We want to build a cart for computer-guided knee surgery: a cabinet on castors with a column, an infrared camera on a boom, and two touch screens, one for the operator and one for the surgeon. We'd make about 150 a year. They sell through our dealers, who set them up and service them with ordinary hand tools. The camera (591 x 103 x 106 mm, four M4 threads) and the monitors (27 inch, 634 x 424 mm, 7.5 kg, VESA 100) are already chosen. The arms must balance 3 kg on the camera side and 9 kg on the surgeon's side, those units included.

The lenses must get 1.2 m out from the column at any height from 1.4 to 1.8 m, and look down at a knee 1 m off the floor and 1 to 2 m away. The surgeon's screen needs 250 mm of height adjustment. A nurse should move either in seconds, and it must stay put on a floor falling 1 in 50, mains or no mains. Parked, the cart goes through a 900 x 2,100 mm door and into a 1.5 m deep bay. It gets shoved over 10 mm sills, so the handle must take 500 N jolts both ways and a 250 N lean. The worktop carries 10 kg, and half a litre spilt there mustn't reach the electrics. Stability is IEC 60601-1 with Amendment 1: 10 degrees, and 150 N at 1.5 m, in every position. Supply is 230 V, 600 W, with ten minutes of running unplugged. I've pencilled in 136 kg. It has to wipe clean, with no trailing cables.

Aim for 9,000 euros without camera, computer and monitors, and 60,000 for all tooling. We have mills, lathes, a router, welding, printers and an assembly floor. Our suppliers do castings of every sort, forgings, mouldings, formed sheet, extrusions, stampings, bent tube, springs, boards, cable sets and coating.

## Design

## What the theatre asks for

Three demands pull against each other: a camera 1.2 m from the column, a 900 mm door, and 150 N of push at 1.5 m (225 N m) with everything swung out. They decide the base, the ballast and the fold of the boom. The camera measures tools against markers on the patient, so the cart need not know where its arms stand. No axis needs an encoder.

| Choice | Taken | Alternative | Why it loses |
|---|---|---|---|
| Moving the arms | By hand, held by friction | Motors | Ten axes would need gearing, brakes and a way to move them without mains |
| Carrying the camera's weight | Gas spring in the boom | Counterweight | 43 N m at 250 mm behind the pivot takes 17.5 kg, high on the column |
| Boom plan | 250 mm link, elbow, 800 mm boom | One straight boom | Even at 1.2 m of reach, the cart is about 1.8 m long with it straight ahead; the bay is 1.5 m |
| Stability | 33 kg steel plate | Still wider stance | For the same margin, about 70 mm more each side makes 925 mm over the pedals, too wide for a 900 mm door |

## Standing up in every pose

The castor stems sit 470 mm from the middle: 289 mm to the side, and 370 mm ahead or behind. With the wheels trailing inward, the side tipping edges are 267 mm out. Both arms out sideways at rated load leave an estimated 167 mm of margin: 1,567 N x 0.167 m = 262 N m, or 174 N at 1.5 m. Stems 20 mm further in would leave 153 N, 2% to spare, which is too little on an estimate. Without the plate, 33 x 9.81 x 0.267 = 86 N m goes, and only 117 N remains.

The plate is 420 x 266 x 40 mm and lies mostly in the rear half of the base, because column and arms stand ahead of the middle. Its centre of mass is 106 mm back, worth 34 N m against tipping forward.

## Reaching the knee and keeping it level

Each arm is the upper bar of a parallelogram. Two steel rods 25 mm below the pivots are the lower bar, so the camera or screen stays upright as it rises. The boom lifts from -30° to +35°, which puts the lenses between 1.23 and 2.09 m.

The boom's gas spring gives 2,300 N extended, at a 17.3 mm lever: 40 N m, rising to about 43 as it is compressed. A load screw moves the spring's anchor, so a dealer sets the balance with a hex key.

Friction takes up the rest. Four disc springs per arm press steel plates on phenolic washers: 4 x 580 N x 9.6 mm x 0.3 = 6.7 N m. Needs below are at rated load on the 1 in 50 floor; holding figures are estimates to be tested.

| Axis | Travel | Needs, N m | Holds, N m |
|---|---|---|---|
| Boom swivel | ±150° | 2 | 8 |
| Elbow | -155° to +140° | 1.5 | 6 |
| Boom lift | -30° to +35° | 2 | 6.7 |
| Camera pan | -170° to +135° | 0.1 | 2 |
| Camera tilt | -60° to +15° | 4.4 | 6.7 |
| Monitor swing | ±90° | 1.2 | 6 |
| Monitor lift | ±30° | 2 | 6.7 |
| Monitor pan | ±90° | 0.2 | 2 |
| Both monitor tilts | ±15° | 4.6 | 11 |

Four swivels share one set of parts: a hollow 35 mm stainless spindle, two lined bushes, a friction washer, a stop washer with its lug cut to the joint's travel, wave springs and a nut. The worst is the boom swivel, with about 95 N m of overhang. Its bushes are 35 mm apart and see 2.7 kN each. The 35/25 mm spindle bends at 95,000 / 3,110 = 31 MPa. Its bore carries the leads, and the stop washers keep them from over-twisting.

## Holding it all over a sill

Friction alone would let the arms swing on a jolt. Three bought index plungers with 10 mm pins, taken as good for 1,200 N, lock the boom swivel at 115 mm (138 N m), the elbow at 172 mm (207 N m) and the monitor swing at 45 mm (54 N m). The boom folds back into a cradle on the column, which also holds its lift. The camera then hangs over the handle, lenses inward. A 500 N jolt gives 157 kg about 3.2 m/s²; even with the arms straight out, that asks only some 31, 24 and 20 N m of the three locks. The surgeon's screen's lift and pan, both screens' tilts and the camera's pan and tilt have friction only. Runs over a 10 mm sill must show that they stay; any that stray need a lock too.

## Cabinet, spills and heat

A welded steel frame carries electrics, column and worktop, so the covers carry little beyond the socket plate and the lights. The deck is screwed to two steel tubes at six points. A 500 N jolt is 83 N per screw; the 250 N lean pulls the worst screw with about 70 N.

The tray is closed all round and holds 0.9 litres. The sloping lid ahead of it overhangs the shells, so a larger spill runs off outside, and a steel plate roofs the electrics. Two fans draw through a washable filter. At half their free flow, 135 m³/h carries off 600 W with a 13 K rise.

## What the main pieces are made of

The tooling budget rules out injection moulds for the big covers. Only the collar round the column is moulded, as it needs bosses and a ledge in one domed piece.

| Pieces | Material | Process | What it asks of the shape |
|---|---|---|---|
| Base | A356 | Sand cast | 8 mm walls, 1.5° draft, machined pads |
| Ballast | S235 | Plasma cut | Flat plate |
| Frame | S235 | Cut plate and sawn tube, welded | Square ends, access holes |
| Shells, base cover | ABS V0 | Formed, routed | 3 mm sheet, 3° side draft |
| Deck, handle well | ABS V0 | Routed | Open pockets |
| Collar | ABS V0 | Injection moulded | One draw direction |
| Column | 6063-T6 | Extruded | Constant section with screw ports |
| Arm halves | 6061-T6 | Routed from plate | Open at the seam |
| Knuckles, swing and console brackets, cradle | 6061-T6 | Milled | Pockets with rounded corners |
| Monitor tilt brackets | S355 | Laser cut, bent | One 3 mm thickness |
| Spindles, pivots | Stainless 420 | Turned | Round, threaded |
| Stop washers, sector | 450 HB wear steel | Laser cut | Flat |
| Grip | PA12 | Powder printed | Little; its bend costs nothing |

Bought: castors, gas springs, plungers, bushes, transformer, backup supply, computer, 24 V supply, fans and stop button.

## Leads through the joints

Mains passes a fused inlet and an 800 VA isolating transformer to the backup supply. One network lead runs up the column, through two swivels, the boom and the pan joint to the camera. Each monitor has one lead for picture, touch and power. The monitors' ways are 16 mm or wider and pass a 13 mm plug, so a dealer can swap a finished lead; on the surgeon's side the arm is opened and its load screw taken out first. The camera's plug is crimped on after threading.

## Building and servicing it

Castors, ballast and base cover go on the base first, then the frame with electrics and column, then deck, collar and shells. Each arm is closed on the bench with its lead inside, on its top stop with the anchor wound down, where its spring is slack and no clamp is needed. Column cap, link and boom follow, then the camera, the monitor arm and the monitors. For service, the rear panel comes off with four screws. The rear shell comes off only backward.

## Check against the brief

| Target | Verdict |
|---|---|
| Lenses 1.2 m out, 1.4 to 1.8 m high | Met: 1.26 m at 1.8 m high with the camera tilted 53° down, more at 1.4 m; looking level, the heights run from 1.23 to 2.09 m |
| View down to the knee | Met: 53° needed at 1.8 m height and 1 m distance, 60° available |
| Screen height 250 mm | Met: 290 mm |
| Balance 3 and 9 kg; moved in seconds; stay put | To be tested; lift friction falls to about 5 N m after 0.3 mm of wear |
| Door 900 x 2,100 mm | Met: about 785 mm over the pedals, and 1,936 mm high |
| Bay 1.5 m | Met: 1.35 m; the surgeon's screen leads the base by 310 mm |
| Handle 500 and 250 N, worktop 10 kg | To be tested: the deck's screws see only 83 N across and about 70 N of pull, but the ABS handle itself is untried. Worktop met: 98 N midway between the tubes, 272 mm apart, bends a 100 mm strip of the 17 mm floor at 1.4 MPa, and ABS yields near 40 |
| Half-litre spill | Met in the tray, 0.9 litres; seals beside it to be tested, and the handle's trough has no drain, so its glued joint to the deck, which lies at its rim, must be shown tight with the trough brimful |
| 10°, and 150 N at 1.5 m | To be tested: about 13° and 174 N at worst, an estimate with 16% to spare on the push |
| 230 V, 600 W | Met on ratings: 250 W for the computer and 200 W of 24 V output leave 150 W for losses and charging |
| Ten minutes unplugged | To be tested: half of 216 Wh lasts 13 minutes at 500 W |
| 136 kg | Missed: about 157 kg, the price of ballast inside a narrow base. A plate 20 kg lighter would lose 20 x 9.81 x 0.267 = 52 N m against tipping and leave 140 N at 1.5 m, so a question to the buyer: will 157 kg do? |
| Wipes clean | Missed in places: covers and worktop are smooth, but vents, arm joints and castors have gaps that a cloth doesn't reach. The arm joints need elastic sleeves that draw back from the load screws. How they are held at each end, and how they fold through the lift, has to be worked out; whether the lift stops pinch them is to be tested. The buyer must say if vents and castors may be brushed instead |
| No trailing cables | Met on the cart itself, with short open loops at the three tilts; the mains lead and a foot switch's lead remain |
| Hand tools | Met, with circlip pliers, 22 and 36 mm sockets and a crimping tool for the camera's plug |
| 9,000 and 60,000 euros | Not costed; formed shells, a sand-cast base, one mould and a shared swivel set serve it, but pieces and tools have to be priced for 150 carts a year before release |

The handle sets how long the stance is. It is meant to bear 500 N, and a steady push there can tip the parked cart if its leading wheels are blocked. With the stems 370 mm ahead and behind, the weight's lever is 0.34 m, and it takes 1,540 x 0.34 / 0.95 = about 550 N. That estimate is only a tenth above the jolt, and a sill can block both wheels: a push against one has to confirm it, or the legs must grow. Stems 80 mm further in would leave a lever of 0.26 m, and about 420 N would tip it. The longer legs add about 1 kg to the base casting. Rolled forward, the rear castors trail some 60 mm behind the handle, with 500 mm between them for the feet.

The model that follows still has bare arm joints. It can't be released until the sleeves are on; the buyer's answers on weight and on brushing vents and castors are wanted before the base is cast.

design.py (build123d, millimetres) builds the pieces and their assembly, and ends with product, the parts list, where each made piece names the folder of its shop programs. Its other words: bodies: what moves as one, the first standing still; joins: how the copies of a body hold; joints: a tree, each at 0 in the pose drawn; stops: copies that meet at the end of a range; loops: pins that close a linkage; cables: drawn only; order: each copy with the way it comes from, and how far; show: about six seconds of the product at work; carries: the load of its use; yearly: how many are made in a year; spec: the ratings, loads, sizes and flows of such a product; drives: what moves each axis; tools: tool points with their payload. Part 1 of 5:

FILE: design.py
"""Knee navigation cart: cabinet on castors, column, tracker boom and two monitors. All axes are moved by hand."""

import functools
import math
from collections import namedtuple

from build123d import *


# ---- Castors and base; +y is ahead, the operator stands at -y
WHEEL_D, WHEEL_W, CASTOR_W, CASTOR_TRAIL = 100, 17, 72, 22
CASTOR_H, CASTOR_REACH, CASTOR_STEM = 122, 470, 12
BASE_W, BASE_L = 450, 516
LEG_ANGLE, LEG_REACH, LEG_W, LEG_TIP_R, LEG_ROOT_R = 52, 531, 86, 34, 70
BASE_TOP, LEG_TOP = 200, 163
LEG_FALL = (295, 385)  # the top falls from BASE_TOP to LEG_TOP between these radii
BASE_WALL, BASE_DRAFT, BASE_RIB, BASE_AIR_D = 8, 1.5, 8, 130
OUTLET_X, OUTLET_L, OUTLET_W = 178, 190, 48
PAD_TOP, PAD_D, CASTOR_BOSS_D, CASTOR_THREAD, BALLAST_BOSS_D, BALLAST_THREAD = 204, 34, 40, 26, 26, 20
FRAME_BOLTS = [(x, y) for x in (-114, 114) for y in (-168, 168)]
DRAIN_HOLES = [(x, y) for x in (-55, 55) for y in (-205, 205)]
BALLAST_BOLTS = [(side * x, y) for x, y in ((175, -210), (114, -10)) for side in (-1, 1)]  # the plate fits one way round only
COVER_POSTS = [(x, y) for x in (-168, 168) for y in (-130, 130)]
# The ballast fills the rear half of the base, against the column and the arms, which stand ahead of the middle.
# With both arms out at their rated loads and the castors trailing inward, the cart stands 10 degrees, or 150 N at 1.5 m
# (IEC 60601-1 with Amendment 1 of 2012, 9.4.2). Parked, with its leading wheels blocked, it stands 550 N on the handle.
BALLAST_W, BALLAST_L, BALLAST_T, BALLAST_Y, BALLAST_TOP = 420, 266, 40, -109, 164
BALLAST_ACCESS_D, BALLAST_CHAMFER = 60, 1.5

# ---- Covers
WALL, COVER_GAP, COVER_TOP, COVER_SKIRT = 3, 1.5, 282, 150
COVER_SWEEP, COVER_SWEEP_R, COVER_EDGE_R = [(-1, COVER_TOP), (33, 206), (290, 174)], (8, 85), 10  # out from the cabinet, height
COVER_OPENING = (304, 460, 28)
CAB_W, CAB_END, CAB_DRAFT, FRONT_R, REAR_R = 400, 240, 3, 55, 60
SEAM_Y, SEAM_W = 83, 9
HOOK_L, HOOK_W, HOOK_LAP, HOOK_GROOVE, HOOK_T = 564, 30, 15, 12, 4
CORNER_NOTCH_W, CORNER_NOTCH_H, CORNER_NOTCH_HEADING = 56, 4, 58  # in the rear shell's lower edge
SEAL_W, SEAL_T, SEAL_GAP = 6, 3, 2  # foam tape, squeezed by a third
TERRACE_TOP, TERRACE_BEND_R, TERRACE_LIP = 865, 40, 1.5
SHELL_BOTTOM, FRONT_TOP, REAR_TOP = 284, TERRACE_TOP - WALL - SEAL_GAP, 938
FLARE_Z, FLARE = 745, 165  # the rear sweeps back to the handle from this height, by so much
FLARE_SCREW_X, FLARE_SCREW_Z = 114, 905
FLARE_WASHER = (9, 4.2, 1.5)  # rubber; it takes up the formed wall's scatter
RAMP_Y, RAMP_ANGLE = -140, 20.5  # the top edge falls toward the seam from here
STRIP_Z, STRIP_T, SCALLOP_W, SCALLOP_L = (SHELL_BOTTOM + FRONT_TOP) / 2, 6, 32, 418
GUIDE_W, GUIDE_L, GUIDE_Y = 26, 220, 11
LED_W, LED_T = 10, 2
PANEL_W, PANEL_Z, PANEL_R, PANEL_T = 248, (340, 758), 16, 2
POST_X, PANEL_SCREW_Z = 114, (376, 700)
BLOCK_PITCH = 16  # up each rear block: the panel's screw, its peg, the shell's screw
PEG_Z, SHELL_SCREW_Z = PANEL_SCREW_Z[1] + BLOCK_PITCH, tuple(z + 2 * BLOCK_PITCH for z in PANEL_SCREW_Z)
VENT_Z, VENT_ROWS, VENT_PITCH, VENT_SLOT = 492, 35, 8, (41, 3.5)
VENT_CORNER = (20, 9, 3)  # the outer slots of the first and last rows are shorter by so much
FILTER, DUCT_W, DUCT_T = (134, 280, 6), 10, 12
POWER_BUTTON = (48, 738)
PANEL_STUDS = [(-48, 700), (-POST_X, PEG_Z), (POST_X, PEG_Z)]  # M6 clinch studs: the earth lead's, and two pegs to hang by
BUTTON_HOLE = 16.25  # 16 mm panel switches
PORT_Z, PORT_W, PORT_H, PORT_T = 400, 170, 132, 2
PORT_SCREWS = [(x, y) for x in (-76, 76) for y in (-57, 57)]
INLET_X, STUD_X, SOCKET_X, NETWORK_Y, USB_Y, PEDAL_Y = -32, 12, 44, 36, 0, -36
DECK_TOP, DECK_BOTTOM, DECK_FLOOR, DECK_FRONT, DECK_LIP, DECK_GAP = 952, 912, 929, -70, 3, 0.6
DECK_EDGE_R, TRAY_W, TRAY_REAR, TRAY_FRONT, TRAY_R = 8, 322, -284, -152, 40  # the tray holds 0.9 litres
WELL_Y, WELL_L, WELL_W, WELL_WALL, WELL_EDGE_R = -331, 260, 70, 3, 2
WELL_BOTTOM, WELL_FLOOR, WELL_FLOOR_R, WELL_INSERT = 904, 917, 10, 6
BEARER_X, BEARER_Y, BEARER_W, BEARER_WALL, BEARER_HOLES, BEARER_ACCESS_D = 136, (-250, -74), 30, 3, (-202, -146, -90), 12
DECK_SCREWS = [(side * BEARER_X, y) for side in (-1, 1) for y in BEARER_HOLES]
COLLAR_W, COLLAR_Y, COLLAR_R = 288, (14, 226), (64, 104)
COLLAR_ROWS = [(TERRACE_TOP - 1, 0), (884, 1.2), (902, 5), (917, 13.5), (930, 27), (938, 46)]  # height, inset
RING_Z, RING_INSET, RING_GAP = 904, (7, 27), 100
COLLAR_FILLET, COLLAR_LEAD_D, RING_ROOM = WALL / 2, 6, 14
COLLAR_SCREWS, COLLAR_BOSS_D, COLLAR_LEAD = [(side * x, y) for x, y in ((126, 120), (72, 208)) for side in (-1, 1)], 10, (0, 204)
STOP_AT, STOP_TILT = (0, 36, 921), 52

# ---- Frame
PLATE_T, FLOOR_SIZE, TOP_SIZE, FRAME_TOP = 8, (296, 456, 20), (304, 456, 26), 852
FLOOR_TOP, LEAD_HOLE = PAD_TOP + PLATE_T, (30, 54)
POST, POST_WALL, POST_Y, POST_L, POST_HOLE, POST_ACCESS_D = 25, 2, 213.5, FRAME_TOP - PLATE_T - FLOOR_TOP, 6.6, 10.5
BLOCK_T, BLOCK_W, BLOCK_H, REAR_BLOCK_H = CAB_END - WALL - POST_Y - POST / 2, 44, 40, 56
RIVET_NUT_HOLE, RIVET_NUT_HEAD, SLEEVE_D, SLEEVE_L, SHELL_SLEEVE_L = 7, 1, 10, 10, 5
SHELF_Z, SHELF_W, SHELF_T, SHELF_LIP, SHELF_SCREW = (332, 496, 676), 270, 1.5, 24, 14
SHELF_SIDE_LIP = 16  # a key passes under it to the screws of the unit above
LEDGE_W, LEDGE_SCREW, LEDGE_PLAY = 23, 15, 3  # a shelf's slots take up so much each way between the welded posts
STAY_X, STAY_Y, STAY_T, STAY_PLAY, STAY_SCREWS = 116, (66, 82, 114), 3, 0.3, [(124, 90), (124, 106)]
WINDOW, WINDOWS = (56, 100, 12), [(x, 123) for x in (-84, 84)]  # in each shelf, for air and cables
UNIT_Y, UNIT_W, UNIT_L, UNIT_H = -62, 250, 240, (130, 140)
UNIT_FEET = [(x, UNIT_Y + y) for x in (-105, 105) for y in (-100, 100)]
TOROID_Y, TOROID_D, TOROID_H, TOROID_RECESS = -70, 170, 80, (44, 28)
TOROID_DISC, TOROID_MAT_D, TOROID_PAD_T = (42, 4), 140, 2  # the screw is set to 4 N m: 2.5 kN, or 2 MPa on the potting
SUPPLY_AT, SUPPLY_SIZE, SUPPLY_FEET = (-62, -66), (115, 215, 30), [(x, y) for x in (-25, 25) for y in (-75, 75)]
BOARD_AT, BOARD_SIZE, BOARD_R, BOARD_LIFT = (66, -102), (100, 80, 1.6), 3, 8
BOARD_PORTS = {"supply": (-27, 33), "injector": (0, 33), "rail": (27, 33), "light 1": (-30, -33), "light 3": (-18, -33), "light 2": (-6, -33),
               "fan 1": (6, -33), "fan 2": (18, -33), "stop": (30, -33)}
BOARD_HOLES, BOARD_FUSE = [(x, y) for x in (-45, 45) for y in (-35, 35)], (-18, 18)
INJECTOR_AT, INJECTOR_SIZE, INJECTOR_FEET = (58, 12), (60, 100, 32), [(0, -35), (0, 35)]
FAN, FAN_T, FAN_PITCH, FAN_Z, FAN_PLATE_T, FAN_PLATE_Z = 120, 25, 105, (412, 568), 1.5, (440, 600)
GRILLE_D, GRILLE_RINGS, GRILLE_SLOT, GRILLE_WEB, GRILLE_SPOKE = FAN - 4, 4, 7.5, 2, 4
EARTH_POINTS = [(70, 180, -20), (70, 150, -90), (-70, -190, 180)]  # x, y and heading of the leads from inlet, port plate and service panel
EARTH_WASHER_T, LUG_T = 0.7, 0.8

# ---- Column
COLUMN_Y, COLUMN_W, COLUMN_D, COLUMN_R, COLUMN_TOP = 115, 64, 82, 18, 1837
COLUMN_WALL, COLUMN_PAD, PORT_THREAD, CAP_T, CAP_SPIGOT = 4, 12, 22, 12, (48, 30)
COLUMN_L = COLUMN_TOP - CAP_T - FLOOR_TOP
COLUMN_PORTS = [(x, y) for x in (-20, 20) for y in (-29, 29)]
CLEAT, CLEAT_T, CLEAT_W, CLEAT_HOLE = 40, 5, 28, 24
CABLE_ENTRY_Z, CABLE_ENTRY_D, CABLE_HOLE, GROMMET_L = 770, 22, 16, 11  # a lead's 13 mm plug passes each hole

# ---- Swivels; heights count from the face that carries the spindle
Swivel = namedtuple("Swivel", "d bore thread pitch foot flange bush_wall flanged_l plain_l floor pocket washer sunk key_w key_depth flats wave clip")
Wave = namedtuple("Wave", "outside inside t height")  # a wave washer at its working height
Clip = namedtuple("Clip", "shaft t groove slot edge width lug hole")  # DIN 471
MAIN = Swivel(35, 25, 32, 1.5, 34, 47, 2, 16, 20, 57.5, 53, 45, 1.5, 8, 3, 36, Wave(41.6, 35, 0.5, 2), Clip(30, 1.5, 28.6, 1.6, 2.4, 3.5, 5, 2))
PAN = Swivel(20, 10, 16, 1, 26, 30, 1.5, 11.5, 15, 60, 36, 29, 0.2, 6, 2.5, 22, Wave(28, 20.3, 0.5, 1.1), Clip(14, 1, 13.4, 1.1, 1.4, 2.1, 3.5, 1.7))
HUB_GAP, SPINDLE_COLLAR, RUN_PLAY, BUSH_OVERSIZE, DOWEL_PRESS = 1, 3, 0.05, 0.05, 0.03
WASHER_T, STOP_T, WAVES, NUT_H, NUT_FLANGE, KEYWAY_R = 2, 6, 3, 9, 4, 2.2
STOP_PIN_D, STOP_PIN_L, STOP_PIN_R, BAY_W = 8, 30, 27, 18
LID_T, LID_SCREWS = 3, [(-14, 30), (14, 30)]
SWIVEL_RANGE, ELBOW_RANGE, SWING_RANGE, PAN_RANGE = (-150, 150), (-158, 140), (-90, 90), (-170, 135)

# ---- Transport locks
# The link is locked first. The boom then folds back into the cradle on the column, which holds its lift and its elbow. The tracker
# turns to its stop, over the handle with its lenses inward, where 2 N m of drag keep it. The monitor arm goes ahead and down.
PARKED = {"boom swivel": -32, "boom lift": 8, "elbow": -155, "camera pan": PAN_RANGE[0], "monitor swing": 0, "arm lift": -30}
LOCK_D, LOCK_PITCH, LOCK_THREAD, LOCK_PIN, LOCK_TRAVEL, LOCK_AF, LOCK_HEX, LOCK_KNOB, LOCK_KNOBH = 16, 1.5, 26, 10, 8, 19, 8, 31, 29
LOCK_BOSS_W, LOCK_HOLE, LOCK_SLOT, LOCK_BUSH, LOCK_BUSH_PRESS = 28, 10.5, 13.5, (18, 12), 0.02
SWIVEL_LOCK_R, SWING_LOCK_R = 115, 45
CATCH_Y, CATCH_Z, CATCH_REACH, CATCH_T, CATCH_FOOT, CATCH_PITCH, CATCH_THREAD = 103, -3, 24, 12, (64, 30, 6), 44, 12
CRADLE_SLOT, CRADLE_LEAD_IN, CRADLE_TOP, CRADLE_HEEL, CRADLE_WEB, CRADLE_SCREWS = CATCH_T + 0.5, 4, 20, 11, 8, (-22, 10)
SECTOR_R, SECTOR_ANGLE, SECTOR_PITCH, SECTOR_THREAD, LOCK_BLOCK_SCREWS = 58, 210, 30, 16, (16, 40)

# ---- Top link, knuckles and spring arms
HUB_D, HUB_TOP, LINK_L = 58, 96, 250
LINK_FLOOR, BARREL_BORE, CORNER_R = 38, 60, 8.5
BARREL_D, BARREL_TOP, BARREL_BOTTOM, KNUCKLE_L = 52, 52, -34, 70
HEAD_R, ARM_W, ARM_TOP, ARM_EDGE_R = 38, 56, 19, 3
ARM_WALL, ARM_CHEEK = 3, 4
BOOM_L, BOOM_RANGE, ARM_L, ARM_RANGE = 800, (-30, 35), 290, (-30, 30)
BOOM_MOUTH, ARM_MOUTH = (-76, 72), (-88, 88)  # the rim is open between these angles at the tip; behind the monitor it leaves room for a finger
DISC_R, DISC_W, NECK_H, SLOT_W, SLOT_BACK, SLOT_TOP = 34.5, 42.4, 44, 22, -23, 17
LIFT_STOP = 35  # the knuckle's stop faces are radial, at this angle above and below its neck
RELIEF_W, RELIEF_R = 6.4, 35.4  # the reliefs at their roots lie so far from the pivot, and leave a wall behind the slot
PIVOT_D, PIVOT_BUSH, PIVOT_WASHER_D, PIVOT_WASHER_T = 12, (14, 10), 26, 1
BRAKE_T, BRAKE_PIN_R, BRAKE_PIN_D, BRAKE_PIN_L, SHIM_D, SHIM_T = 0.8, 24, 4, 6, 18, 0.5
BRAKE_HOLE, STRAP_W, STRAP_KNEE = BRAKE_PIN_D - DOWEL_PRESS, 9, (23, 17)
BRAKE_X, CHEEK_X = DISC_W / 2 + PIVOT_WASHER_T, ARM_W / 2 - ARM_CHEEK
PIVOT_SPRING_T, PIVOT_SPRING_H = 0.7, CHEEK_X - BRAKE_X - BRAKE_T
PIVOT_L, PIVOT_THREAD = ARM_W, 13
PIVOT_CAP_D, PIVOT_CAP_T, PIVOT_CAP_BEVEL = 58, 4, 8
ROD_DROP, ROD_W, ROD_T, ROD_EYE, ROD_X, PIN_D = 25, 12, 4, 17, 18, 8  # the lower bars of the parallelograms
PIN_L, PIN_JOURNAL = 12.5, 5.5
BOOM_SPACERS, ARM_SPACERS = (222, 395, 568, 741), (222,)  # they keep the rods from buckling
ROD_FACE = ROD_X + 1.2  # a bush's flange and 0.2 of end play
SPACER_D, SPACER_L, SPACER_THREAD = 8, 2 * ROD_FACE, 9
BOOM_PIN, ARM_PIN = 228, 230  # from the root pivot to the gas spring's far eye
GAS_PIN, PIN_DEPTH, EYE_ROOM, SPRING_BOSS_D, BOSS_D, BOSS_Z, BOSS_WEB_R = 10, 21, 6.3, 18, 13, -4, 4.5
BOOM_TIES, ARM_TIES, TIE_SINK, TIE_THREAD = (290, 510, 730), (248,), 14, 14
ANCHOR_Y, LOAD_SCREW_Y, LOAD_SEAT_Z, LOAD_SEAT_D, KEY_NOTCH = 3.5, -13, 24, 14.5, (9, 3.5)
ANCHOR_Z = -17.1  # as set; -21 (boom) and -19.4 (arm) at the rated loads; at -24 the spring is slack on the top stop
ANCHOR_W, ANCHOR_H, ANCHOR_RISE, ANCHOR_STEP = SLOT_W - 0.3, 16, 21, (4.5, 3.5)
RAIL_W, RAIL_T, RAIL_R, RAIL_TOP = 35, 10, 4.2, 5  # the T-slot that guides the anchor
GAS_L, GAS_STROKE, GAS_TUBE, GAS_BODY, GAS_ROD, GAS_END, GAS_EYE, GAS_EYE_T = 238, 50, 28, 121, 14, 32, 20, 12
GAS_FORCE = {"Boom": 2300, "Arm": 1600}  # N, extended; they balance 43 and 30 N m within 1.5 over the whole lift
KNUCKLE_CABLE = (2.8, 7, CABLE_HOLE)  # x, z, diameter
ROOT_WINDOW_BACK, ROOT_WINDOW_TOP, ROOT_NOTCH_BACK = 0, 26, 12  # room for the cable to rise with the arm, under its rim
TIP_WAY = (3, 20)  # the cable's way through a tip's knuckle: z, diameter
TIP_WINDOW_Z, TIP_WINDOW_FLOOR, TIP_NECK_R = (-18, 28), 8, 6.5  # the arm's rim covers the window, and stays 14 mm off its edge

# ---- Camera head
PAN_Y, PAN_D, PAN_CROWN_R, PAN_TOP, PAN_L, PAN_CABLE_Z = 60, DISC_W, 8, -40, 140, 95
TILT_Y, TILT_Z, TILT_RANGE, TILT_TONGUE, TILT_REACH, MOUNT_EARS = 41, 118, (-60, 15), 24, 19, 42
PAN_RIB_Y, PAN_RIB_Z, PAN_PIN_D, PAN_PIN_L = 29, 57, 6, 14  # the rib above the tongue holds the stop pin
PLUG_D, PLUG_L, PLUG_CROWN, PLUG_BEVEL, PLUG_NECK = PAN.pocket - 0.2, 8, 5, 1.5, (39, 2)  # the neck is a groove for the fingernails
PLUG_RING, PLUG_GROOVE_D, PLUG_GROOVE_Z = (32.5, 2), 32.5, (-5, -2.5)  # the O-ring is squeezed 12%
EAR_R, TILT_HOLE, TILT_WASHER = 16, 8.2, (28, 3)
CAMERA_HOLE, CAMERA_BOLT_L, CAMERA_BOLT_THREAD, CAMERA_PAIRS = 12.1, 50, (3, 16), 4
THRUST_D, THRUST_T, THRUST_GAP, THRUST_PIN_R, THRUST_PIN_L = 16, 3, 1, 12, 8
MOUNT_W, MOUNT_Y, MOUNT_H, MOUNT_R, MOUNT_CABLE_Z = 104, (36, 72), 106, 18, 30
TRACKER_SCREWS = [(x, z) for x in (-39, 39) for z in (-30, 30)]
TRACKER_ROWS = [(0, 2, 106, 103), (75, 3, 106, 102), (150, 12, 105, 94), (215, 26, 103, 82), (262, 38, 98, 71), (286, 48, 92, 56),
                (295.5, 60, 82, 28)]  # x, back, front, height
LENS_X, LENS_D, LENS_Y = 220, 52, 92
TRACKER_WELL, TRACKER_WELL_D = (180, 24, 8), 10  # the wells of the case's screws, in its back
GRIP_PLATE, GRIP_PLATE_SCREWS = (112, 60, 12), [(-24, 8), (24, 8)]
GRIP_Y, GRIP_D, GRIP_DROP, GRIP_BEND, GRIP_BEND_R, GRIP_TAIL, GRIP_SCREWS = 52, 30, 48, 25, 110, 78, [(0, -7.5), (0, 7.5)]

# ---- Monitors and their brackets
MONITOR_W, MONITOR_H, MONITOR_R, MONITOR_RIM, MONITOR_T, SCREEN_W, SCREEN_H = 634, 424, 20, 22, 45, 592, 382
VESA, VESA_PLATE, VESA_T, MONITOR_SOCKET_X = 100, 120, 3, 78  # VESA MIS-D 100, M4
TONGUE_W, TONGUE_REACH, SCREEN_RANGE, HEAD_FRONT, HEAD_PIVOT = 40, 24, (-15, 15), 38, (50, 21)
CONSOLE_Y, CONSOLE_Z, CONSOLE_SCREWS, FLANGE_T = -50, 1481, (-38, 38), 12
SWING_Y, SWING_Z, SWING_SCREWS, SWING_CABLE_Z = 228, 1537, (-11, 108), 85
SWING_POSE, LIFT_POSE, PAN_POSE = 90, -14, -2

PITCH = {3: 0.5, 4: 0.7, 5: 0.8, 6: 1, 8: 1.25, 10: 1.5, 12: 1.75}
CLEAR = {3: 3.4, 4: 4.5, 5: 5.5, 6: 6.6, 8: 9}
LEAD_IN, EDGE_BREAK = 0.5, 0.4
UP, DOWN = (Align.CENTER, Align.CENTER, Align.MIN), (Align.CENTER, Align.CENTER, Align.MAX)
X, Y, Z = Vector(1, 0, 0), Vector(0, 1, 0), Vector(0, 0, 1)
SIDES = (-1, 1)


# ---------------------------------------------------------------- features that many pieces share


def sin(angle):
    return math.sin(math.radians(angle))


def cos(angle):
    return math.cos(math.radians(angle))


def tan(angle):
    return math.tan(math.radians(angle))


def at(x, y, z, out=Z):
    """A place on a face whose outside looks along out."""
    return Plane((x, y, z), x_dir=Y if abs(out.X) > 0.9 else X, z_dir=out).location


def across(y):
    """A sketch plane square to y: its axes are x and z, and it extrudes toward -y."""
    return Plane.XZ.offset(-y)


def block(x, y, z, mode=Mode.ADD):
    with Locations((min(x), min(y), min(z))):
        Box(abs(x[1] - x[0]), abs(y[1] - y[0]), abs(z[1] - z[0]), align=Align.MIN, mode=mode)


def drill(d, depth):
    Cylinder(d / 2, depth, align=DOWN, mode=Mode.SUBTRACT)


def seat(d, depth, lead_in=LEAD_IN):
    """A reamed or bored hole with its lead-in."""
    drill(d, depth)
    Cone(d / 2, d / 2 + lead_in, lead_in, align=DOWN, mode=Mode.SUBTRACT)


def tap(m, depth):
    """A blind thread, and the core hole below it."""
    drill(m, depth)
    drill(m - PITCH[m], depth + 2.5 * PITCH[m])


def sink(m, depth, under=0):
    """A clearance hole for an ISO 10642 head, which lies flush or so far under the face."""
    drill(CLEAR[m], depth)
    Cone(CLEAR[m] / 2, 1.12 * m + under, 1.12 * m + under - CLEAR[m] / 2, align=DOWN, mode=Mode.SUBTRACT)


def turned(*points):
    """A piece turned about z, from the corners (radius, z) of its section."""
    with BuildPart() as piece:
        with BuildSketch(Plane.XZ):
            Polygon(*points, align=None)
        revolve(axis=Axis.Z)
    return piece.part


def ring(outside, inside, height):
    return turned((inside / 2, 0), (outside / 2, 0), (outside / 2, height), (inside / 2, height))


def corners(sketch, test):
    return [v for v in sketch.vertices() if test(v)]


def creases(part):
    """The edges at which two faces meet at more than 30 degrees."""
    normals = {}
    for face in part.faces():
        for edge in face.edges():
            normals.setdefault(edge, []).append(face.normal_at(edge @ 0.5))
    return [edge for edge, sides in normals.items() if sides[0].dot(sides[-1]) < cos(30)]


# ---------------------------------------------------------------- base

CASTOR_ANGLES = (LEG_ANGLE, 180 - LEG_ANGLE, 180 + LEG_ANGLE, -LEG_ANGLE)
CASTOR_SPOTS = [(CASTOR_REACH * cos(a), CASTOR_REACH * sin(a)) for a in CASTOR_ANGLES]


def base_plan(inset=0):
    with BuildSketch() as plan:
        Rectangle(BASE_W - 2 * inset, BASE_L - 2 * inset)
        for side in SIDES:
            RectangleRounded(2 * (LEG_REACH - inset), LEG_W - 2 * inset, LEG_TIP_R - inset, rotation=side * LEG_ANGLE)
        fillet(corners(plan, lambda v: math.hypot(v.X, v.Y) < LEG_FALL[1]), LEG_ROOT_R + inset)
    return plan.sketch


def base_height(radius):
    t = min(max((radius - LEG_FALL[0]) / (LEG_FALL[1] - LEG_FALL[0]), 0), 1)
    return BASE_TOP - (BASE_TOP - LEG_TOP) * t * t * (3 - 2 * t)


def under_base_top(lift):
    """All that lies under the base's top face, raised by lift."""
    (near, far), high, low, third = LEG_FALL, BASE_TOP + lift, LEG_TOP + lift, (LEG_FALL[1] - LEG_FALL[0]) / 3
    with BuildPart() as room:
        with BuildSketch(Plane.XZ):
            with BuildLine():
                Polyline((far, low), (LEG_REACH + 50, low), (LEG_REACH + 50, 0), (0, 0), (0, high), (near, high))
                Bezier((near, high), (near + third, high), (far - third, low), (far, low))
            make_face()
        revolve(axis=Axis.Z)
    return room.part


def base_outside(stock=0):
    """The base as a solid; stock stands on the pads that are machined."""
    with BuildPart() as base:
        extrude(Pos(0, 0, CASTOR_H) * base_plan(), BASE_TOP - CASTOR_H + 1, taper=BASE_DRAFT)
        add(under_base_top(0), mode=Mode.INTERSECT)
        with Locations(*[(x, y, BASE_TOP - 1) for x, y in FRAME_BOLTS + COVER_POSTS]):
            Cone(PAD_D / 2 + 1, PAD_D / 2, PAD_TOP + stock - BASE_TOP + 1, align=UP)
    return base.part


def base_hollow(stock=0):
    """The room under it, round its bosses and ribs"""
    with BuildPart() as hollow:
        extrude(Pos(0, 0, CASTOR_H) * base_plan(BASE_WALL), BASE_TOP - CASTOR_H, taper=BASE_DRAFT)
        add(under_base_top(-BASE_WALL), mode=Mode.INTERSECT)
        fillet([e for f in hollow.faces() if f.bounding_box().min.Z < CASTOR_H + 1 for e in f.edges() if e.bounding_box().min.Z > CASTOR_H + 1], 4)
        for spots, d, bottom in ((CASTOR_SPOTS, CASTOR_BOSS_D, CASTOR_H), (BALLAST_BOLTS, BALLAST_BOSS_D, BALLAST_TOP - stock)):
            with Locations(*[(x, y, bottom) for x, y in spots]):
                Cone(d / 2, d / 2 + 80 * tan(2), 80, align=UP, mode=Mode.SUBTRACT)
        with BuildSketch(Plane.XZ):  # a rib along each row of bolts
            with Locations(*[(x, BALLAST_TOP + 6) for x, y in FRAME_BOLTS if y > 0]):
                Polygon((-BASE_RIB / 2 + 1, 0), (BASE_RIB / 2 - 1, 0), (BASE_RIB / 2, 30), (-BASE_RIB / 2, 30), align=None)
        extrude(amount=FRAME_BOLTS[-1][1] - PAD_D / 2, both=True, mode=Mode.SUBTRACT)
        with Locations((0, 0, BASE_TOP)):  # cooling air leaves here, and on both sides of the frame
            Cone(BASE_AIR_D / 2 + 1, BASE_AIR_D / 2, BASE_WALL, align=DOWN)
        with BuildSketch(Plane.XY.offset(BASE_TOP - BASE_WALL)):
            with GridLocations(2 * OUTLET_X, 0, 2, 1):
                SlotOverall(OUTLET_L + 1, OUTLET_W + 1, rotation=90)
        extrude(amount=BASE_WALL, taper=2 * BASE_DRAFT)
    return hollow.part


def make_base():
    with BuildPart() as base:
        add(base_outside())
        add(base_hollow(), mode=Mode.SUBTRACT)
        with Locations(*[at(x, y, CASTOR_H, -Z) for x, y in CASTOR_SPOTS]):
            tap(CASTOR_STEM, CASTOR_THREAD)
        with Locations(*[at(x, y, BALLAST_TOP, -Z) for x, y in BALLAST_BOLTS]):
            tap(8, BALLAST_THREAD)
        with Locations(*[(x, y, PAD_TOP) for x, y in FRAME_BOLTS + DRAIN_HOLES]):
            drill(CLEAR[8], PAD_TOP - BASE_TOP + BASE_WALL)
        with Locations(*[(x, y, PAD_TOP) for x, y in COVER_POSTS]):
            drill(6, PAD_TOP - BASE_TOP + BASE_WALL)
    return base.part


def ballast_plan():
    with BuildSketch() as plan:
        with Locations((0, BALLAST_Y)):
            RectangleRounded(BALLAST_W, BALLAST_L, 20)
        with Locations(*[(x, y) for x, y in FRAME_BOLTS if y < 0]):  # a driver reaches the frame's rear screws through these
            Circle(BALLAST_ACCESS_D / 2, mode=Mode.SUBTRACT)
    return plan.sketch


def make_ballast():
    with BuildPart() as plate:
        extrude(ballast_plan(), BALLAST_T)
        chamfer(plate.faces().filter_by(Axis.Z).edges(), BALLAST_CHAMFER)
        with Locations(*[at(x, y, 0, -Z) for x, y in BALLAST_BOLTS]):
            sink(8, BALLAST_T)
    return plate.part


# ---------------------------------------------------------------- covers


def half_width(y):
    return CAB_W / 2 - abs(y - SEAM_Y) * tan(CAB_DRAFT)


def shell_plan(end, radius, inset=0, end_inset=None, past=0):
    """The plan of one shell, from the seam, or past it, to its end."""
    way = 1 if end > SEAM_Y else -1
    start, end = SEAM_Y - way * past, end - way * (inset if end_inset is None else end_inset)
    near, far = CAB_W / 2 + past * tan(CAB_DRAFT) - inset, half_width(end) - inset
    with BuildSketch() as plan:
        Polygon((-way * near, start), (way * near, start), (way * far, end), (-way * far, end), align=None)
        fillet(corners(plan, lambda v: abs(v.Y - end) < 0.01), radius - inset)
    return plan.sketch


def cabinet_plan(inset=0):
    with BuildSketch() as plan:
        RectangleRounded(2 * (half_width(0) - inset), 2 * (CAB_END - inset), REAR_R - inset)
    return plan.sketch


@functools.cache
def cover_body(wall=0):
    """The base cover as a solid: a hollow sweep round the cabinet's foot, cut off by the base's outline."""
    start = Vector(0, -CAB_END)
    with BuildSketch() as outside:
        Polygon((-80, COVER_SKIRT - 30), (-80, COVER_TOP), *COVER_SWEEP, (COVER_SWEEP[-1][0], COVER_SKIRT - 30), align=None)
        for (out, z), radius in zip(COVER_SWEEP, COVER_SWEEP_R):
            fillet(corners(outside, lambda v: abs(v.X - out) < 0.01 and v.Y > COVER_SKIRT), radius)
        if wall:
            offset(amount=-wall)
        with Locations((-20, 0)):
            Rectangle(100, 1000, align=(Align.MAX, Align.CENTER), mode=Mode.SUBTRACT)
    with BuildPart() as body:
        sweep(Plane(start, x_dir=-Y, z_dir=-X) * outside.sketch, cabinet_plan().wire())
        extrude(Pos(0, 0, COVER_SKIRT - 30 + wall) * cabinet_plan(20), COVER_TOP - COVER_SKIRT + 30 - 2 * wall)
        extrude(Pos(0, 0, COVER_SKIRT - wall) * base_plan(wall + 0.5 - wall * tan(CAB_DRAFT)), COVER_TOP - COVER_SKIRT + 10, taper=CAB_DRAFT,
                mode=Mode.INTERSECT)
        skirt = [f for f in body.faces() if f.bounding_box().min.Z < COVER_SKIRT + 1 < f.bounding_box().max.Z]
        shoulder = [e for f in skirt for e in f.edges() if e.bounding_box().min.Z > COVER_SKIRT + 1]
        fillet(shoulder, COVER_EDGE_R - wall)
    return body.part


def cover_opening():
    with BuildSketch() as opening:
        RectangleRounded(*COVER_OPENING)
    return Pos(0, 0, COVER_TOP + 1) * opening.sketch


def make_base_cover():
    with BuildPart() as cover:
        add(cover_body())
        add(cover_body(WALL), mode=Mode.SUBTRACT)
        add(under_base_top(COVER_GAP), mode=Mode.SUBTRACT)
        extrude(cover_opening(), -3 * WALL, mode=Mode.SUBTRACT)
        with Locations(*[(x, y, COVER_TOP + 1) for x, y in COVER_POSTS]):
            drill(CLEAR[6] + 0.4, 3 * WALL)
    return cover.part


def flare(z):
    """Where the rear face lies at a height, and how far it leans there."""
    t = max(z - FLARE_Z, 0) / (REAR_TOP - FLARE_Z)
    return -CAB_END - FLARE * t * t, 2 * FLARE * t / (REAR_TOP - FLARE_Z)


@functools.cache
def rear_body(wall=0, past=0, over=0):
    heights = [FLARE_Z + (REAR_TOP + over - FLARE_Z) * k / 10 for k in range(11)]
    with BuildPart() as body:
        loft([Pos(0, 0, z) * shell_plan(flare(z)[0], REAR_R, wall, wall * math.hypot(1, flare(z)[1]), past) for z in heights])
        extrude(body.faces().sort_by(Axis.Z)[0], FLARE_Z - SHELL_BOTTOM + over)
    return body.part


def on_flare(x, z):
    y, lean = flare(z)
    return at(x, y, z, Vector(0, -1, -lean).normalized())


FLARE_SCREWS = [on_flare(side * FLARE_SCREW_X, FLARE_SCREW_Z) for side in SIDES]


def ramp(y, down=0):
    """The height of the ramp, or of a face that lies so far under it."""
    return DECK_TOP - (y - RAMP_Y) * tan(RAMP_ANGLE) - down / cos(RAMP_ANGLE)


def above_ramp(down):
    with BuildPart() as wedge:
        with BuildSketch(Plane.YZ):
            Polygon(*[(y, ramp(y, down)) for y in (RAMP_Y, SEAM_Y + 10)], (SEAM_Y + 10, DECK_TOP + 1), (RAMP_Y, DECK_TOP + 1), align=None)
        extrude(amount=CAB_W, both=True)
    return wedge.part


def well_plan(grow=0):
    with BuildSketch() as plan:
        with Locations((0, WELL_Y)):
            SlotOverall(WELL_L + 2 * grow, WELL_W + 2 * grow)
    return plan.sketch


def panel_opening():
    with BuildSketch() as opening:
        RectangleRounded(PANEL_W + 2, PANEL_Z[1] - PANEL_Z[0] + 2, PANEL_R + 1)
    return at(0, 10 - CAB_END, sum(PANEL_Z) / 2, -Y) * opening.sketch


def corner_notches():
    y = REAR_R - CAB_END
    with BuildSketch(Plane.XY.offset(SHELL_BOTTOM).reverse()) as notches:
        with Locations(*[Pos(side * (half_width(y) - REAR_R), -y) * Rot(0, 0, -side * CORNER_NOTCH_HEADING) * Pos(0, REAR_R - 9) for side in SIDES]):
            RectangleRounded(CORNER_NOTCH_W, 30, CORNER_R)
    return notches.sketch


def make_rear_shell():
    with BuildPart() as shell:
        add(rear_body())
        add(rear_body(WALL, 5, 1), mode=Mode.SUBTRACT)
        block((-CAB_W, CAB_W), (SEAM_Y - SEAM_W / 2, CAB_END), (0, DECK_TOP), Mode.SUBTRACT)
        add(above_ramp(WALL + SEAL_GAP), mode=Mode.SUBTRACT)
        extrude(panel_opening(), 20, mode=Mode.SUBTRACT)
        extrude(corner_notches(), CORNER_NOTCH_H, dir=Z, mode=Mode.SUBTRACT)
        with Locations(*FLARE_SCREWS):
            Cylinder(CLEAR[4] / 2, 4 * WALL, mode=Mode.SUBTRACT)
    return shell.part


def scallop(grow=0):
    """The lens in the front shell's edge: x runs ahead from that edge, y upward."""
    with BuildSketch() as lens:
        Polygon((-20, -SCALLOP_L / 2 - 16 - grow), (SCALLOP_W + grow, -SCALLOP_L / 2 + 22 - grow), (SCALLOP_W + grow, SCALLOP_L / 2 - 22 + grow),
                (-20, SCALLOP_L / 2 + 16 + grow), align=None)
        fillet(corners(lens, lambda v: v.X > 0), 30)
    return lens.sketch


def front_scallop():
    return Plane.YZ * Pos(SEAM_Y + SEAM_W / 2, STRIP_Z) * scallop(0.8)


def port_opening():
    with BuildSketch() as opening:
        RectangleRounded(PORT_W - 36, PORT_H - 24, 8)
    return at(0, CAB_END + 5, PORT_Z, -Y) * opening.sketch


def make_front_shell():
    with BuildPart() as shell:
        extrude(Pos(0, 0, SHELL_BOTTOM) * shell_plan(CAB_END, FRONT_R), FRONT_TOP - SHELL_BOTTOM, dir=Z)
        extrude(Pos(0, 0, SHELL_BOTTOM) * shell_plan(CAB_END, FRONT_R, WALL, past=5), FRONT_TOP - SHELL_BOTTOM, dir=Z, mode=Mode.SUBTRACT)
        block((-CAB_W, CAB_W), (0, SEAM_Y + SEAM_W / 2), (0, DECK_TOP), Mode.SUBTRACT)
        extrude(front_scallop(), CAB_W, both=True, mode=Mode.SUBTRACT)
        extrude(port_opening(), 10, mode=Mode.SUBTRACT)
        with Locations(*[at(x, CAB_END, PORT_Z + z, Y) for x, z in PORT_SCREWS]):
            drill(CLEAR[4], WALL)
    return shell.part


def make_seam_strip():
    """Bonded behind the front shell's edge; its rib fills the seam, and its lip goes into the rear shell's hook."""
    length = FRONT_TOP - SHELL_BOTTOM
    with BuildPart() as strip:
        block((-SEAM_W - 12, SCALLOP_W + 16), (-length / 2, length / 2), (-STRIP_T, 0))
        block((-SEAM_W - 12, -SEAM_W + 1), (-length / 2, length / 2), (-2.5, 0), Mode.SUBTRACT)
        with BuildSketch() as rib:
            add(scallop())
            with Locations((-SEAM_W + 1, 0)):
                Rectangle(30, length, align=(Align.MAX, Align.CENTER), mode=Mode.SUBTRACT)
                Rectangle(SEAM_W - 1.8, length, align=(Align.MIN, Align.CENTER))
            fillet(corners(rib, lambda v: abs(v.X + 0.8) < 0.01 and abs(v.Y) < length / 2 - 1), 4)
        extrude(amount=WALL)
        for width, span, depth in ((GUIDE_W + 0.3, GUIDE_L + 0.3, WALL), (LED_W + 4, GUIDE_L - 16, 2 * WALL)):
            with BuildSketch(Plane.XY.offset(WALL)):
                with Locations((GUIDE_Y, 0)):
                    SlotOverall(span, width, rotation=90)
            extrude(amount=-depth, mode=Mode.SUBTRACT)
        with Locations((GUIDE_Y, 0, 0)):
            drill(6, STRIP_T)
    return strip.part


def make_seam_hook():
    """Bonded behind the rear shell's edge. Its groove slides over the seam strip's lip and the stays' fingers"""
    with BuildPart() as hook:
        block((-HOOK_W, 0), (-HOOK_L / 2, HOOK_L / 2), (-HOOK_GROOVE - HOOK_T, 0))
        block((-HOOK_LAP, 0), (-HOOK_L / 2, HOOK_L / 2), (-HOOK_GROOVE, 0), Mode.SUBTRACT)
    return hook.part


def make_light_guide():
    with BuildPart() as guide:
        with BuildSketch():
            SlotOverall(GUIDE_L, GUIDE_W, rotation=90)
        extrude(amount=WALL)
    return guide.part


def make_service_panel():
    middle, outer = sum(PANEL_Z) / 2, 2 * (VENT_SLOT[0] + 4)
    with BuildPart() as panel:
        with BuildSketch():
            RectangleRounded(PANEL_W, PANEL_Z[1] - PANEL_Z[0], PANEL_R)
            with Locations((0, VENT_Z - middle)):
                with GridLocations(0, VENT_PITCH, 1, VENT_ROWS):
                    SlotOverall(*VENT_SLOT, mode=Mode.SUBTRACT)
                with GridLocations(outer, VENT_PITCH, 2, VENT_ROWS - 2 * len(VENT_CORNER)):
                    SlotOverall(*VENT_SLOT, mode=Mode.SUBTRACT)
                for row, short in enumerate(VENT_CORNER):
                    with GridLocations(outer - short, (VENT_ROWS - 1 - 2 * row) * VENT_PITCH, 2, 2):
                        SlotOverall(VENT_SLOT[0] - short, VENT_SLOT[1], mode=Mode.SUBTRACT)
            with Locations(*[(side * POST_X, z - middle) for side in SIDES for z in PANEL_SCREW_Z]):
                Circle(CLEAR[5] / 2, mode=Mode.SUBTRACT)
            with Locations((POWER_BUTTON[0], POWER_BUTTON[1] - middle)):
                Circle(BUTTON_HOLE / 2, mode=Mode.SUBTRACT)
            with Locations(*[(x, z - middle) for x, z in PANEL_STUDS]):
                Circle(3, mode=Mode.SUBTRACT)
        extrude(amount=PANEL_T)
    return panel.part


def make_rear_block():
    """Bonded into a corner of the rear shell; screws clamp its two sleeves to rivet nuts in the post"""
    with BuildPart() as pad:
        with BuildSketch(Plane.XY.offset(-REAR_BLOCK_H / 2)):
            with Locations((-14, 0)):
                Rectangle(BLOCK_W, SLEEVE_L, align=Align.MIN)
            add(Pos(-POST_X, CAB_END - WALL) * shell_plan(-CAB_END, REAR_R, WALL), mode=Mode.INTERSECT)
        extrude(amount=REAR_BLOCK_H)
        with Locations(*[at(0, BLOCK_T, side * BLOCK_PITCH, Y) for side in SIDES]):
            drill(SLEEVE_D + 0.2, BLOCK_T)
        with Locations(at(0, BLOCK_T, 0, Y)):
            drill(CLEAR[6], BLOCK_T)
    return pad.part


def make_front_block():
    """Bonded into the front shell, with an insert for the screw through the post"""
    with BuildPart() as pad:
        with BuildSketch():
            RectangleRounded(BLOCK_H, BLOCK_H, 6)
        extrude(amount=-BLOCK_T)
        drill(6, BLOCK_T)
    return pad.part


def make_port_plate():
    with BuildPart() as plate:
        with BuildSketch():
            RectangleRounded(PORT_W, PORT_H, 8)
            with Locations(*PORT_SCREWS):
                Circle(CLEAR[4] / 2, mode=Mode.SUBTRACT)
            with Locations((INLET_X, 0)):  # IEC 60320 C14 with switch and fuse
                RectangleRounded(27.5, 47.5, 1, mode=Mode.SUBTRACT)
                with GridLocations(40, 0, 2, 1):
                    Circle(CLEAR[3] / 2, mode=Mode.SUBTRACT)
            with Locations((STUD_X, 0)):  # DIN 42801 stud
                Circle(CLEAR[6] / 2, mode=Mode.SUBTRACT)
            with Locations((SOCKET_X, NETWORK_Y), (SOCKET_X, USB_Y)):
                Circle(10.1, mode=Mode.SUBTRACT)
            with Locations((SOCKET_X, PEDAL_Y)):
                Circle(BUTTON_HOLE / 2, mode=Mode.SUBTRACT)
        extrude(amount=PORT_T)
    return plate.part


def deck_blank():
    with BuildPart() as deck:
        extrude(Pos(0, 0, DECK_TOP) * shell_plan(flare(REAR_TOP)[0], REAR_R, -0.5, -DECK_LIP), DECK_TOP - REAR_TOP - DECK_GAP, dir=-Z)
        fillet(deck.faces().sort_by(Axis.Z)[-1].edges().filter_by(lambda e: e.center().Y < SEAM_Y - 1), DECK_EDGE_R)
        extrude(Pos(0, 0, DECK_BOTTOM) * shell_plan(WELL_Y, REAR_R, WALL + 1.5, 0), REAR_TOP + DECK_GAP - DECK_BOTTOM, dir=Z)
        with BuildSketch(Plane.XY.offset(DECK_FLOOR)):
            with Locations((0, TRAY_REAR)):
                RectangleRounded(TRAY_W, TRAY_FRONT - TRAY_REAR, TRAY_R, align=(Align.CENTER, Align.MIN))
        tray = extrude(amount=DECK_TOP - DECK_FLOOR + 10, mode=Mode.PRIVATE)
        add(tray.fillet(4, tray.faces().sort_by(Axis.Z)[0].edges()), mode=Mode.SUBTRACT)
        fillet(deck.faces().sort_by(Axis.Z)[-1].edges().filter_by(lambda e: abs(e.center().X) < TRAY_W / 2 + 1
                and TRAY_REAR - 1 < e.center().Y < SEAM_Y - 1), DECK_EDGE_R)
        extrude(Pos(0, 0, DECK_BOTTOM) * well_plan(0.05), DECK_TOP - DECK_BOTTOM, mode=Mode.SUBTRACT)
        block((-CAB_W, CAB_W), (DECK_FRONT, CAB_END), (0, DECK_TOP), Mode.SUBTRACT)
        with Locations(*[at(x, y, DECK_BOTTOM, -Z) for x, y in DECK_SCREWS]):
            drill(7, 13)
    return deck.part


def make_deck():
    with BuildPart() as deck:
        add(deck_blank())
        add(above_ramp(WALL), mode=Mode.SUBTRACT)
    return deck.part


def make_handle_well():
    """A smooth, open trough that a cloth wipes out. Its back lies on the shell's flare, which two screws draw to it."""
    with BuildPart() as well:
        extrude(Pos(0, 0, WELL_BOTTOM) * well_plan(), DECK_TOP - WELL_BOTTOM)
        split(bisect_by=Plane(FLARE_SCREWS[0] * at(0, 0, -WALL, -Z)))
        extrude(Pos(0, 0, WELL_FLOOR) * well_plan(-WELL_WALL), DECK_TOP - WELL_FLOOR, mode=Mode.SUBTRACT)
        fillet(well.faces().filter_by(Axis.Z).sort_by(Axis.Z)[1].edges(), WELL_FLOOR_R)
        fillet(well.faces().sort_by(Axis.Z)[-1].inner_wires()[0].edges(), WELL_EDGE_R)
        with Locations(*FLARE_SCREWS):
            drill(5, WALL + WELL_INSERT + 1)
    return well.part

def terrace_side(down):
    """Seen from the side: all above the terrace's top face, lowered by down."""
    knee = RAMP_Y + (DECK_TOP - TERRACE_TOP) / tan(RAMP_ANGLE) - down * tan(RAMP_ANGLE / 2)
    with BuildSketch(Plane.YZ) as side:
        Polygon((RAMP_Y, TERRACE_TOP - down + (knee - RAMP_Y) * tan(RAMP_ANGLE)), (knee, TERRACE_TOP - down), (CAB_END, TERRACE_TOP - down),
                (CAB_END, DECK_TOP + 9), (RAMP_Y, DECK_TOP + 9), align=None)
        fillet(corners(side, lambda v: abs(v.X - knee) < 0.01), TERRACE_BEND_R + down)
    return side.sketch


def terrace_plan(inset):
    """The outline of both shells, from the top of the ramp on."""
    edge = [(half_width(y) - inset, y) for y in (RAMP_Y, SEAM_Y, CAB_END - inset)]
    with BuildSketch() as plan:
        Polygon(*edge, *[(-x, y) for x, y in edge[::-1]], align=None)
        fillet(plan.vertices().group_by(Axis.Y)[-1], FRONT_R - inset)
    return Pos(0, 0, FRAME_TOP) * plan.sketch


def down_the_ramp(y):
    return Plane((0, y, ramp(y)), z_dir=(0, cos(RAMP_ANGLE), -sin(RAMP_ANGLE)))


def make_terrace():
    """The lid of the cabinet's low front. It is bonded onto the deck and overhangs the shells, so that a spill runs off outside."""
    with BuildPart() as sheet:
        extrude(terrace_side(WALL) - terrace_side(0), CAB_W, both=True)
        extrude(terrace_plan(-TERRACE_LIP), DECK_TOP - FRAME_TOP, mode=Mode.INTERSECT)
        with BuildSketch(Plane.XY.offset(FRAME_TOP)):
            with Locations((0, COLUMN_Y + COLUMN_D / 2 + 2)):
                RectangleRounded(COLUMN_W + 4, COLUMN_D + 8, 8, align=(Align.CENTER, Align.MAX))
            with Locations(*COLLAR_SCREWS):
                Circle(CLEAR[4] / 2 + 0.25)
        extrude(amount=DECK_TOP - FRAME_TOP, mode=Mode.SUBTRACT)
        with BuildSketch(Plane((0, COLUMN_Y - 50, ramp(COLUMN_Y - 50)), X, (0, sin(RAMP_ANGLE), cos(RAMP_ANGLE)))):  # for the collar's leads
            RectangleRounded(COLUMN_W + 4, 44, 8)
        extrude(amount=2 * WALL, both=True, mode=Mode.SUBTRACT)
        split(bisect_by=down_the_ramp(RAMP_Y + 1.5))
    return sheet.part


def make_terrace_seal():
    """Foam tape under the terrace's edge, drawn free; the shells' rims press it"""
    with BuildPart() as tape:
        extrude(terrace_side(WALL + SEAL_T) - terrace_side(WALL), CAB_W, both=True)
        extrude(terrace_plan(-TERRACE_LIP) - terrace_plan(SEAL_W - TERRACE_LIP), DECK_TOP - FRAME_TOP, mode=Mode.INTERSECT)
        split(bisect_by=down_the_ramp(RAMP_Y + 29))
    return tape.part


def make_column_seal():
    """The same tape round the column, in the collar's opening"""
    with BuildPart() as tape:
        with BuildSketch():
            RectangleRounded(COLUMN_W + 2 * SEAL_T, COLUMN_D + 2 * SEAL_T, COLUMN_R + SEAL_T)
            RectangleRounded(COLUMN_W, COLUMN_D, COLUMN_R, mode=Mode.SUBTRACT)
        extrude(amount=-SEAL_W)
    return tape.part


def collar_plan(inset):
    with BuildSketch() as plan:
        with Locations((0, sum(COLLAR_Y) / 2)):
            Rectangle(COLLAR_W - 2 * inset, COLLAR_Y[1] - COLLAR_Y[0] - 2 * inset)
        fillet(plan.vertices().group_by(Axis.Y)[-1], COLLAR_R[0] - inset)
        fillet(plan.vertices().group_by(Axis.Y)[0], COLLAR_R[1] - inset)
    return plan.sketch


def ring_plan(outer, inner, gap, corner_r=0):
    """A band round the collar, open at the rear for the stop button."""
    with BuildSketch() as band:
        add(collar_plan(outer) - collar_plan(inner))
        Rectangle(gap, 2 * COLUMN_Y, mode=Mode.SUBTRACT)
        if corner_r:
            fillet(corners(band, lambda v: abs(v.X) < gap / 2 + 0.01 and v.Y > COLLAR_Y[0] + inner), corner_r)
    return band.sketch


def collar_dome(wall=0):
    """Each row moves square to the slope between its neighbours."""
    rows = [Vector(inset, z) for z, inset in COLLAR_ROWS]
    slopes = [Y, *[(after - before).normalized() for before, after in zip(rows, rows[2:])], X]
    return loft([Pos(0, 0, row.Y - wall * slope.X) * collar_plan(row.X + wall * slope.Y) for row, slope in zip(rows, slopes)], mode=Mode.PRIVATE)


STOP_FACE = at(*STOP_AT, Vector(0, -sin(STOP_TILT), cos(STOP_TILT)))


def collar_body(wall=0):
    """The collar as a solid, with the light ring's ledge and the stop button's flat."""
    with BuildPart() as body:
        add(collar_dome(wall))
        loft([Pos(0, 0, RING_Z - wall + up) * ring_plan(-5, RING_INSET[1] + wall + up * tan(2), RING_GAP - 2 * wall - 2 * up * tan(2), wall)
              for up in (0, 45)], mode=Mode.SUBTRACT)
        ledge = body.faces().filter_by(Axis.Z).sort_by(Axis.Z)[1]
        fillet(ledge.edges().filter_by(lambda e: e.is_interior), COLLAR_FILLET + wall)
        if wall:
            fillet([e for e in creases(body.part) if e.center().Z > TERRACE_TOP], COLLAR_FILLET)
        with Locations(STOP_FACE * Pos(0, 0, -wall)):
            Cone(17 + wall / 3, 17 + wall / 3 + 10 * tan(STOP_TILT + 6), 10, align=UP, mode=Mode.SUBTRACT)
    return body.part


def collar_blank():
    """As moulded, before it is drilled."""
    boss_h = RING_Z - WALL - TERRACE_TOP
    with BuildPart() as collar:
        add(collar_body())
        add(collar_body(WALL), mode=Mode.SUBTRACT)
        with Locations(*[(x, y, TERRACE_TOP) for x, y in COLLAR_SCREWS]):
            Cone(COLLAR_BOSS_D / 2, COLLAR_BOSS_D / 2 + boss_h * tan(0.75), boss_h + 1, align=UP)
            Cone(2.3, 1.8, boss_h, align=UP, mode=Mode.SUBTRACT)
        extrude(terrace_side(0), CAB_W, both=True, mode=Mode.INTERSECT)
        with BuildSketch(Plane.XY.offset(COLLAR_ROWS[-1][0])):
            with Locations((0, COLUMN_Y)):
                RectangleRounded(COLUMN_W + 2 * SEAL_GAP, COLUMN_D + 2 * SEAL_GAP, COLUMN_R + SEAL_GAP)
        extrude(amount=-WALL, mode=Mode.SUBTRACT)
    return collar.part


def make_collar():
    with BuildPart() as collar:
        add(collar_blank())
        with Locations(STOP_FACE):
            drill(BUTTON_HOLE, WALL + 1)
        with Locations((*COLLAR_LEAD, RING_Z)):
            drill(COLLAR_LEAD_D, WALL)
        with Locations(*[at(x, y, TERRACE_TOP, -Z) for x, y in COLLAR_SCREWS]):
            drill(5, 13)
    return collar.part


def make_light_ring():
    with BuildPart() as band:
        add(collar_dome())
        extrude(Pos(0, 0, RING_Z) * ring_plan(RING_INSET[0], RING_INSET[1] - 0.4, RING_GAP + 0.8), 40, mode=Mode.INTERSECT)
        loft([Pos(0, 0, RING_Z + up) * collar_plan(RING_INSET[1] - RING_ROOM + up) for up in (0, RING_ROOM)],
             mode=Mode.SUBTRACT)  # room for the light strip
        with BuildSketch(across(COLUMN_Y)):  # its ends clear the ledge's fillet
            with Locations(*[(side * RING_GAP / 2, RING_Z) for side in SIDES]):
                RegularPolygon(COLLAR_FILLET, 4)
        extrude(amount=COLUMN_Y, mode=Mode.SUBTRACT)
    return band.part


# ---------------------------------------------------------------- frame

POST_SPOTS = [(x * POST_X, y * POST_Y) for y in SIDES for x in SIDES]
CLEAT_SCREWS = [(0, COLUMN_Y + side * (COLUMN_D / 2 + CLEAT_HOLE)) for side in SIDES]
CLEAT_Z = FRAME_TOP - PLATE_T - CLEAT_HOLE


def make_floor_plate():
    with BuildPart() as plate:
        with BuildSketch():
            RectangleRounded(*FLOOR_SIZE)
            with Locations((0, 38)):  # air slots
                with GridLocations(22, 0, 9, 1):
                    SlotOverall(36, 12, rotation=90, mode=Mode.SUBTRACT)
        extrude(amount=PLATE_T)
        with Locations(*[(x, y, PLATE_T) for x, y in FRAME_BOLTS + [(0, TOROID_Y)]]):
            drill(8, PLATE_T)
        with Locations(*[(x, y, PLATE_T) for x, y, heading in EARTH_POINTS]):
            drill(6, PLATE_T)
        with Locations(*[at(x, COLUMN_Y + y, 0, -Z) for x, y in COLUMN_PORTS]):
            sink(6, PLATE_T)
        with Locations(*[(x, y, PLATE_T) for x, y in POST_SPOTS]):  # drains for the posts
            drill(10, PLATE_T)
    return plate.part


def stay_plan():
    """It reaches out to the right seam; its finger lies between the strip's lip and the hook, and holds both shells each way."""
    tip, root, front = STAY_Y
    lip = lambda y: CAB_W / 2 - (y - SEAM_Y) * tan(CAB_DRAFT) - WALL - STRIP_T - STAY_PLAY
    hook = half_width(SEAM_Y - SEAM_W / 2) - WALL - HOOK_GROOVE + STAY_PLAY
    with BuildSketch() as plan:
        Polygon((STAY_X, root), (hook, root), (hook, tip + 7), (hook + 3, tip), (lip(tip), tip), (lip(front - 12), front - 12),
                (lip(front) - 6, front), (STAY_X, front), align=None)
        fillet(plan.vertices(), 1.5)
    return plan.sketch


def make_seam_stay():
    """Screwed onto a shelf; the left ones are turned over."""
    with BuildPart() as stay:
        extrude(stay_plan(), STAY_T)
        with Locations(*[(x, y, STAY_T) for x, y in STAY_SCREWS]):
            drill(4, STAY_T)
    return stay.part
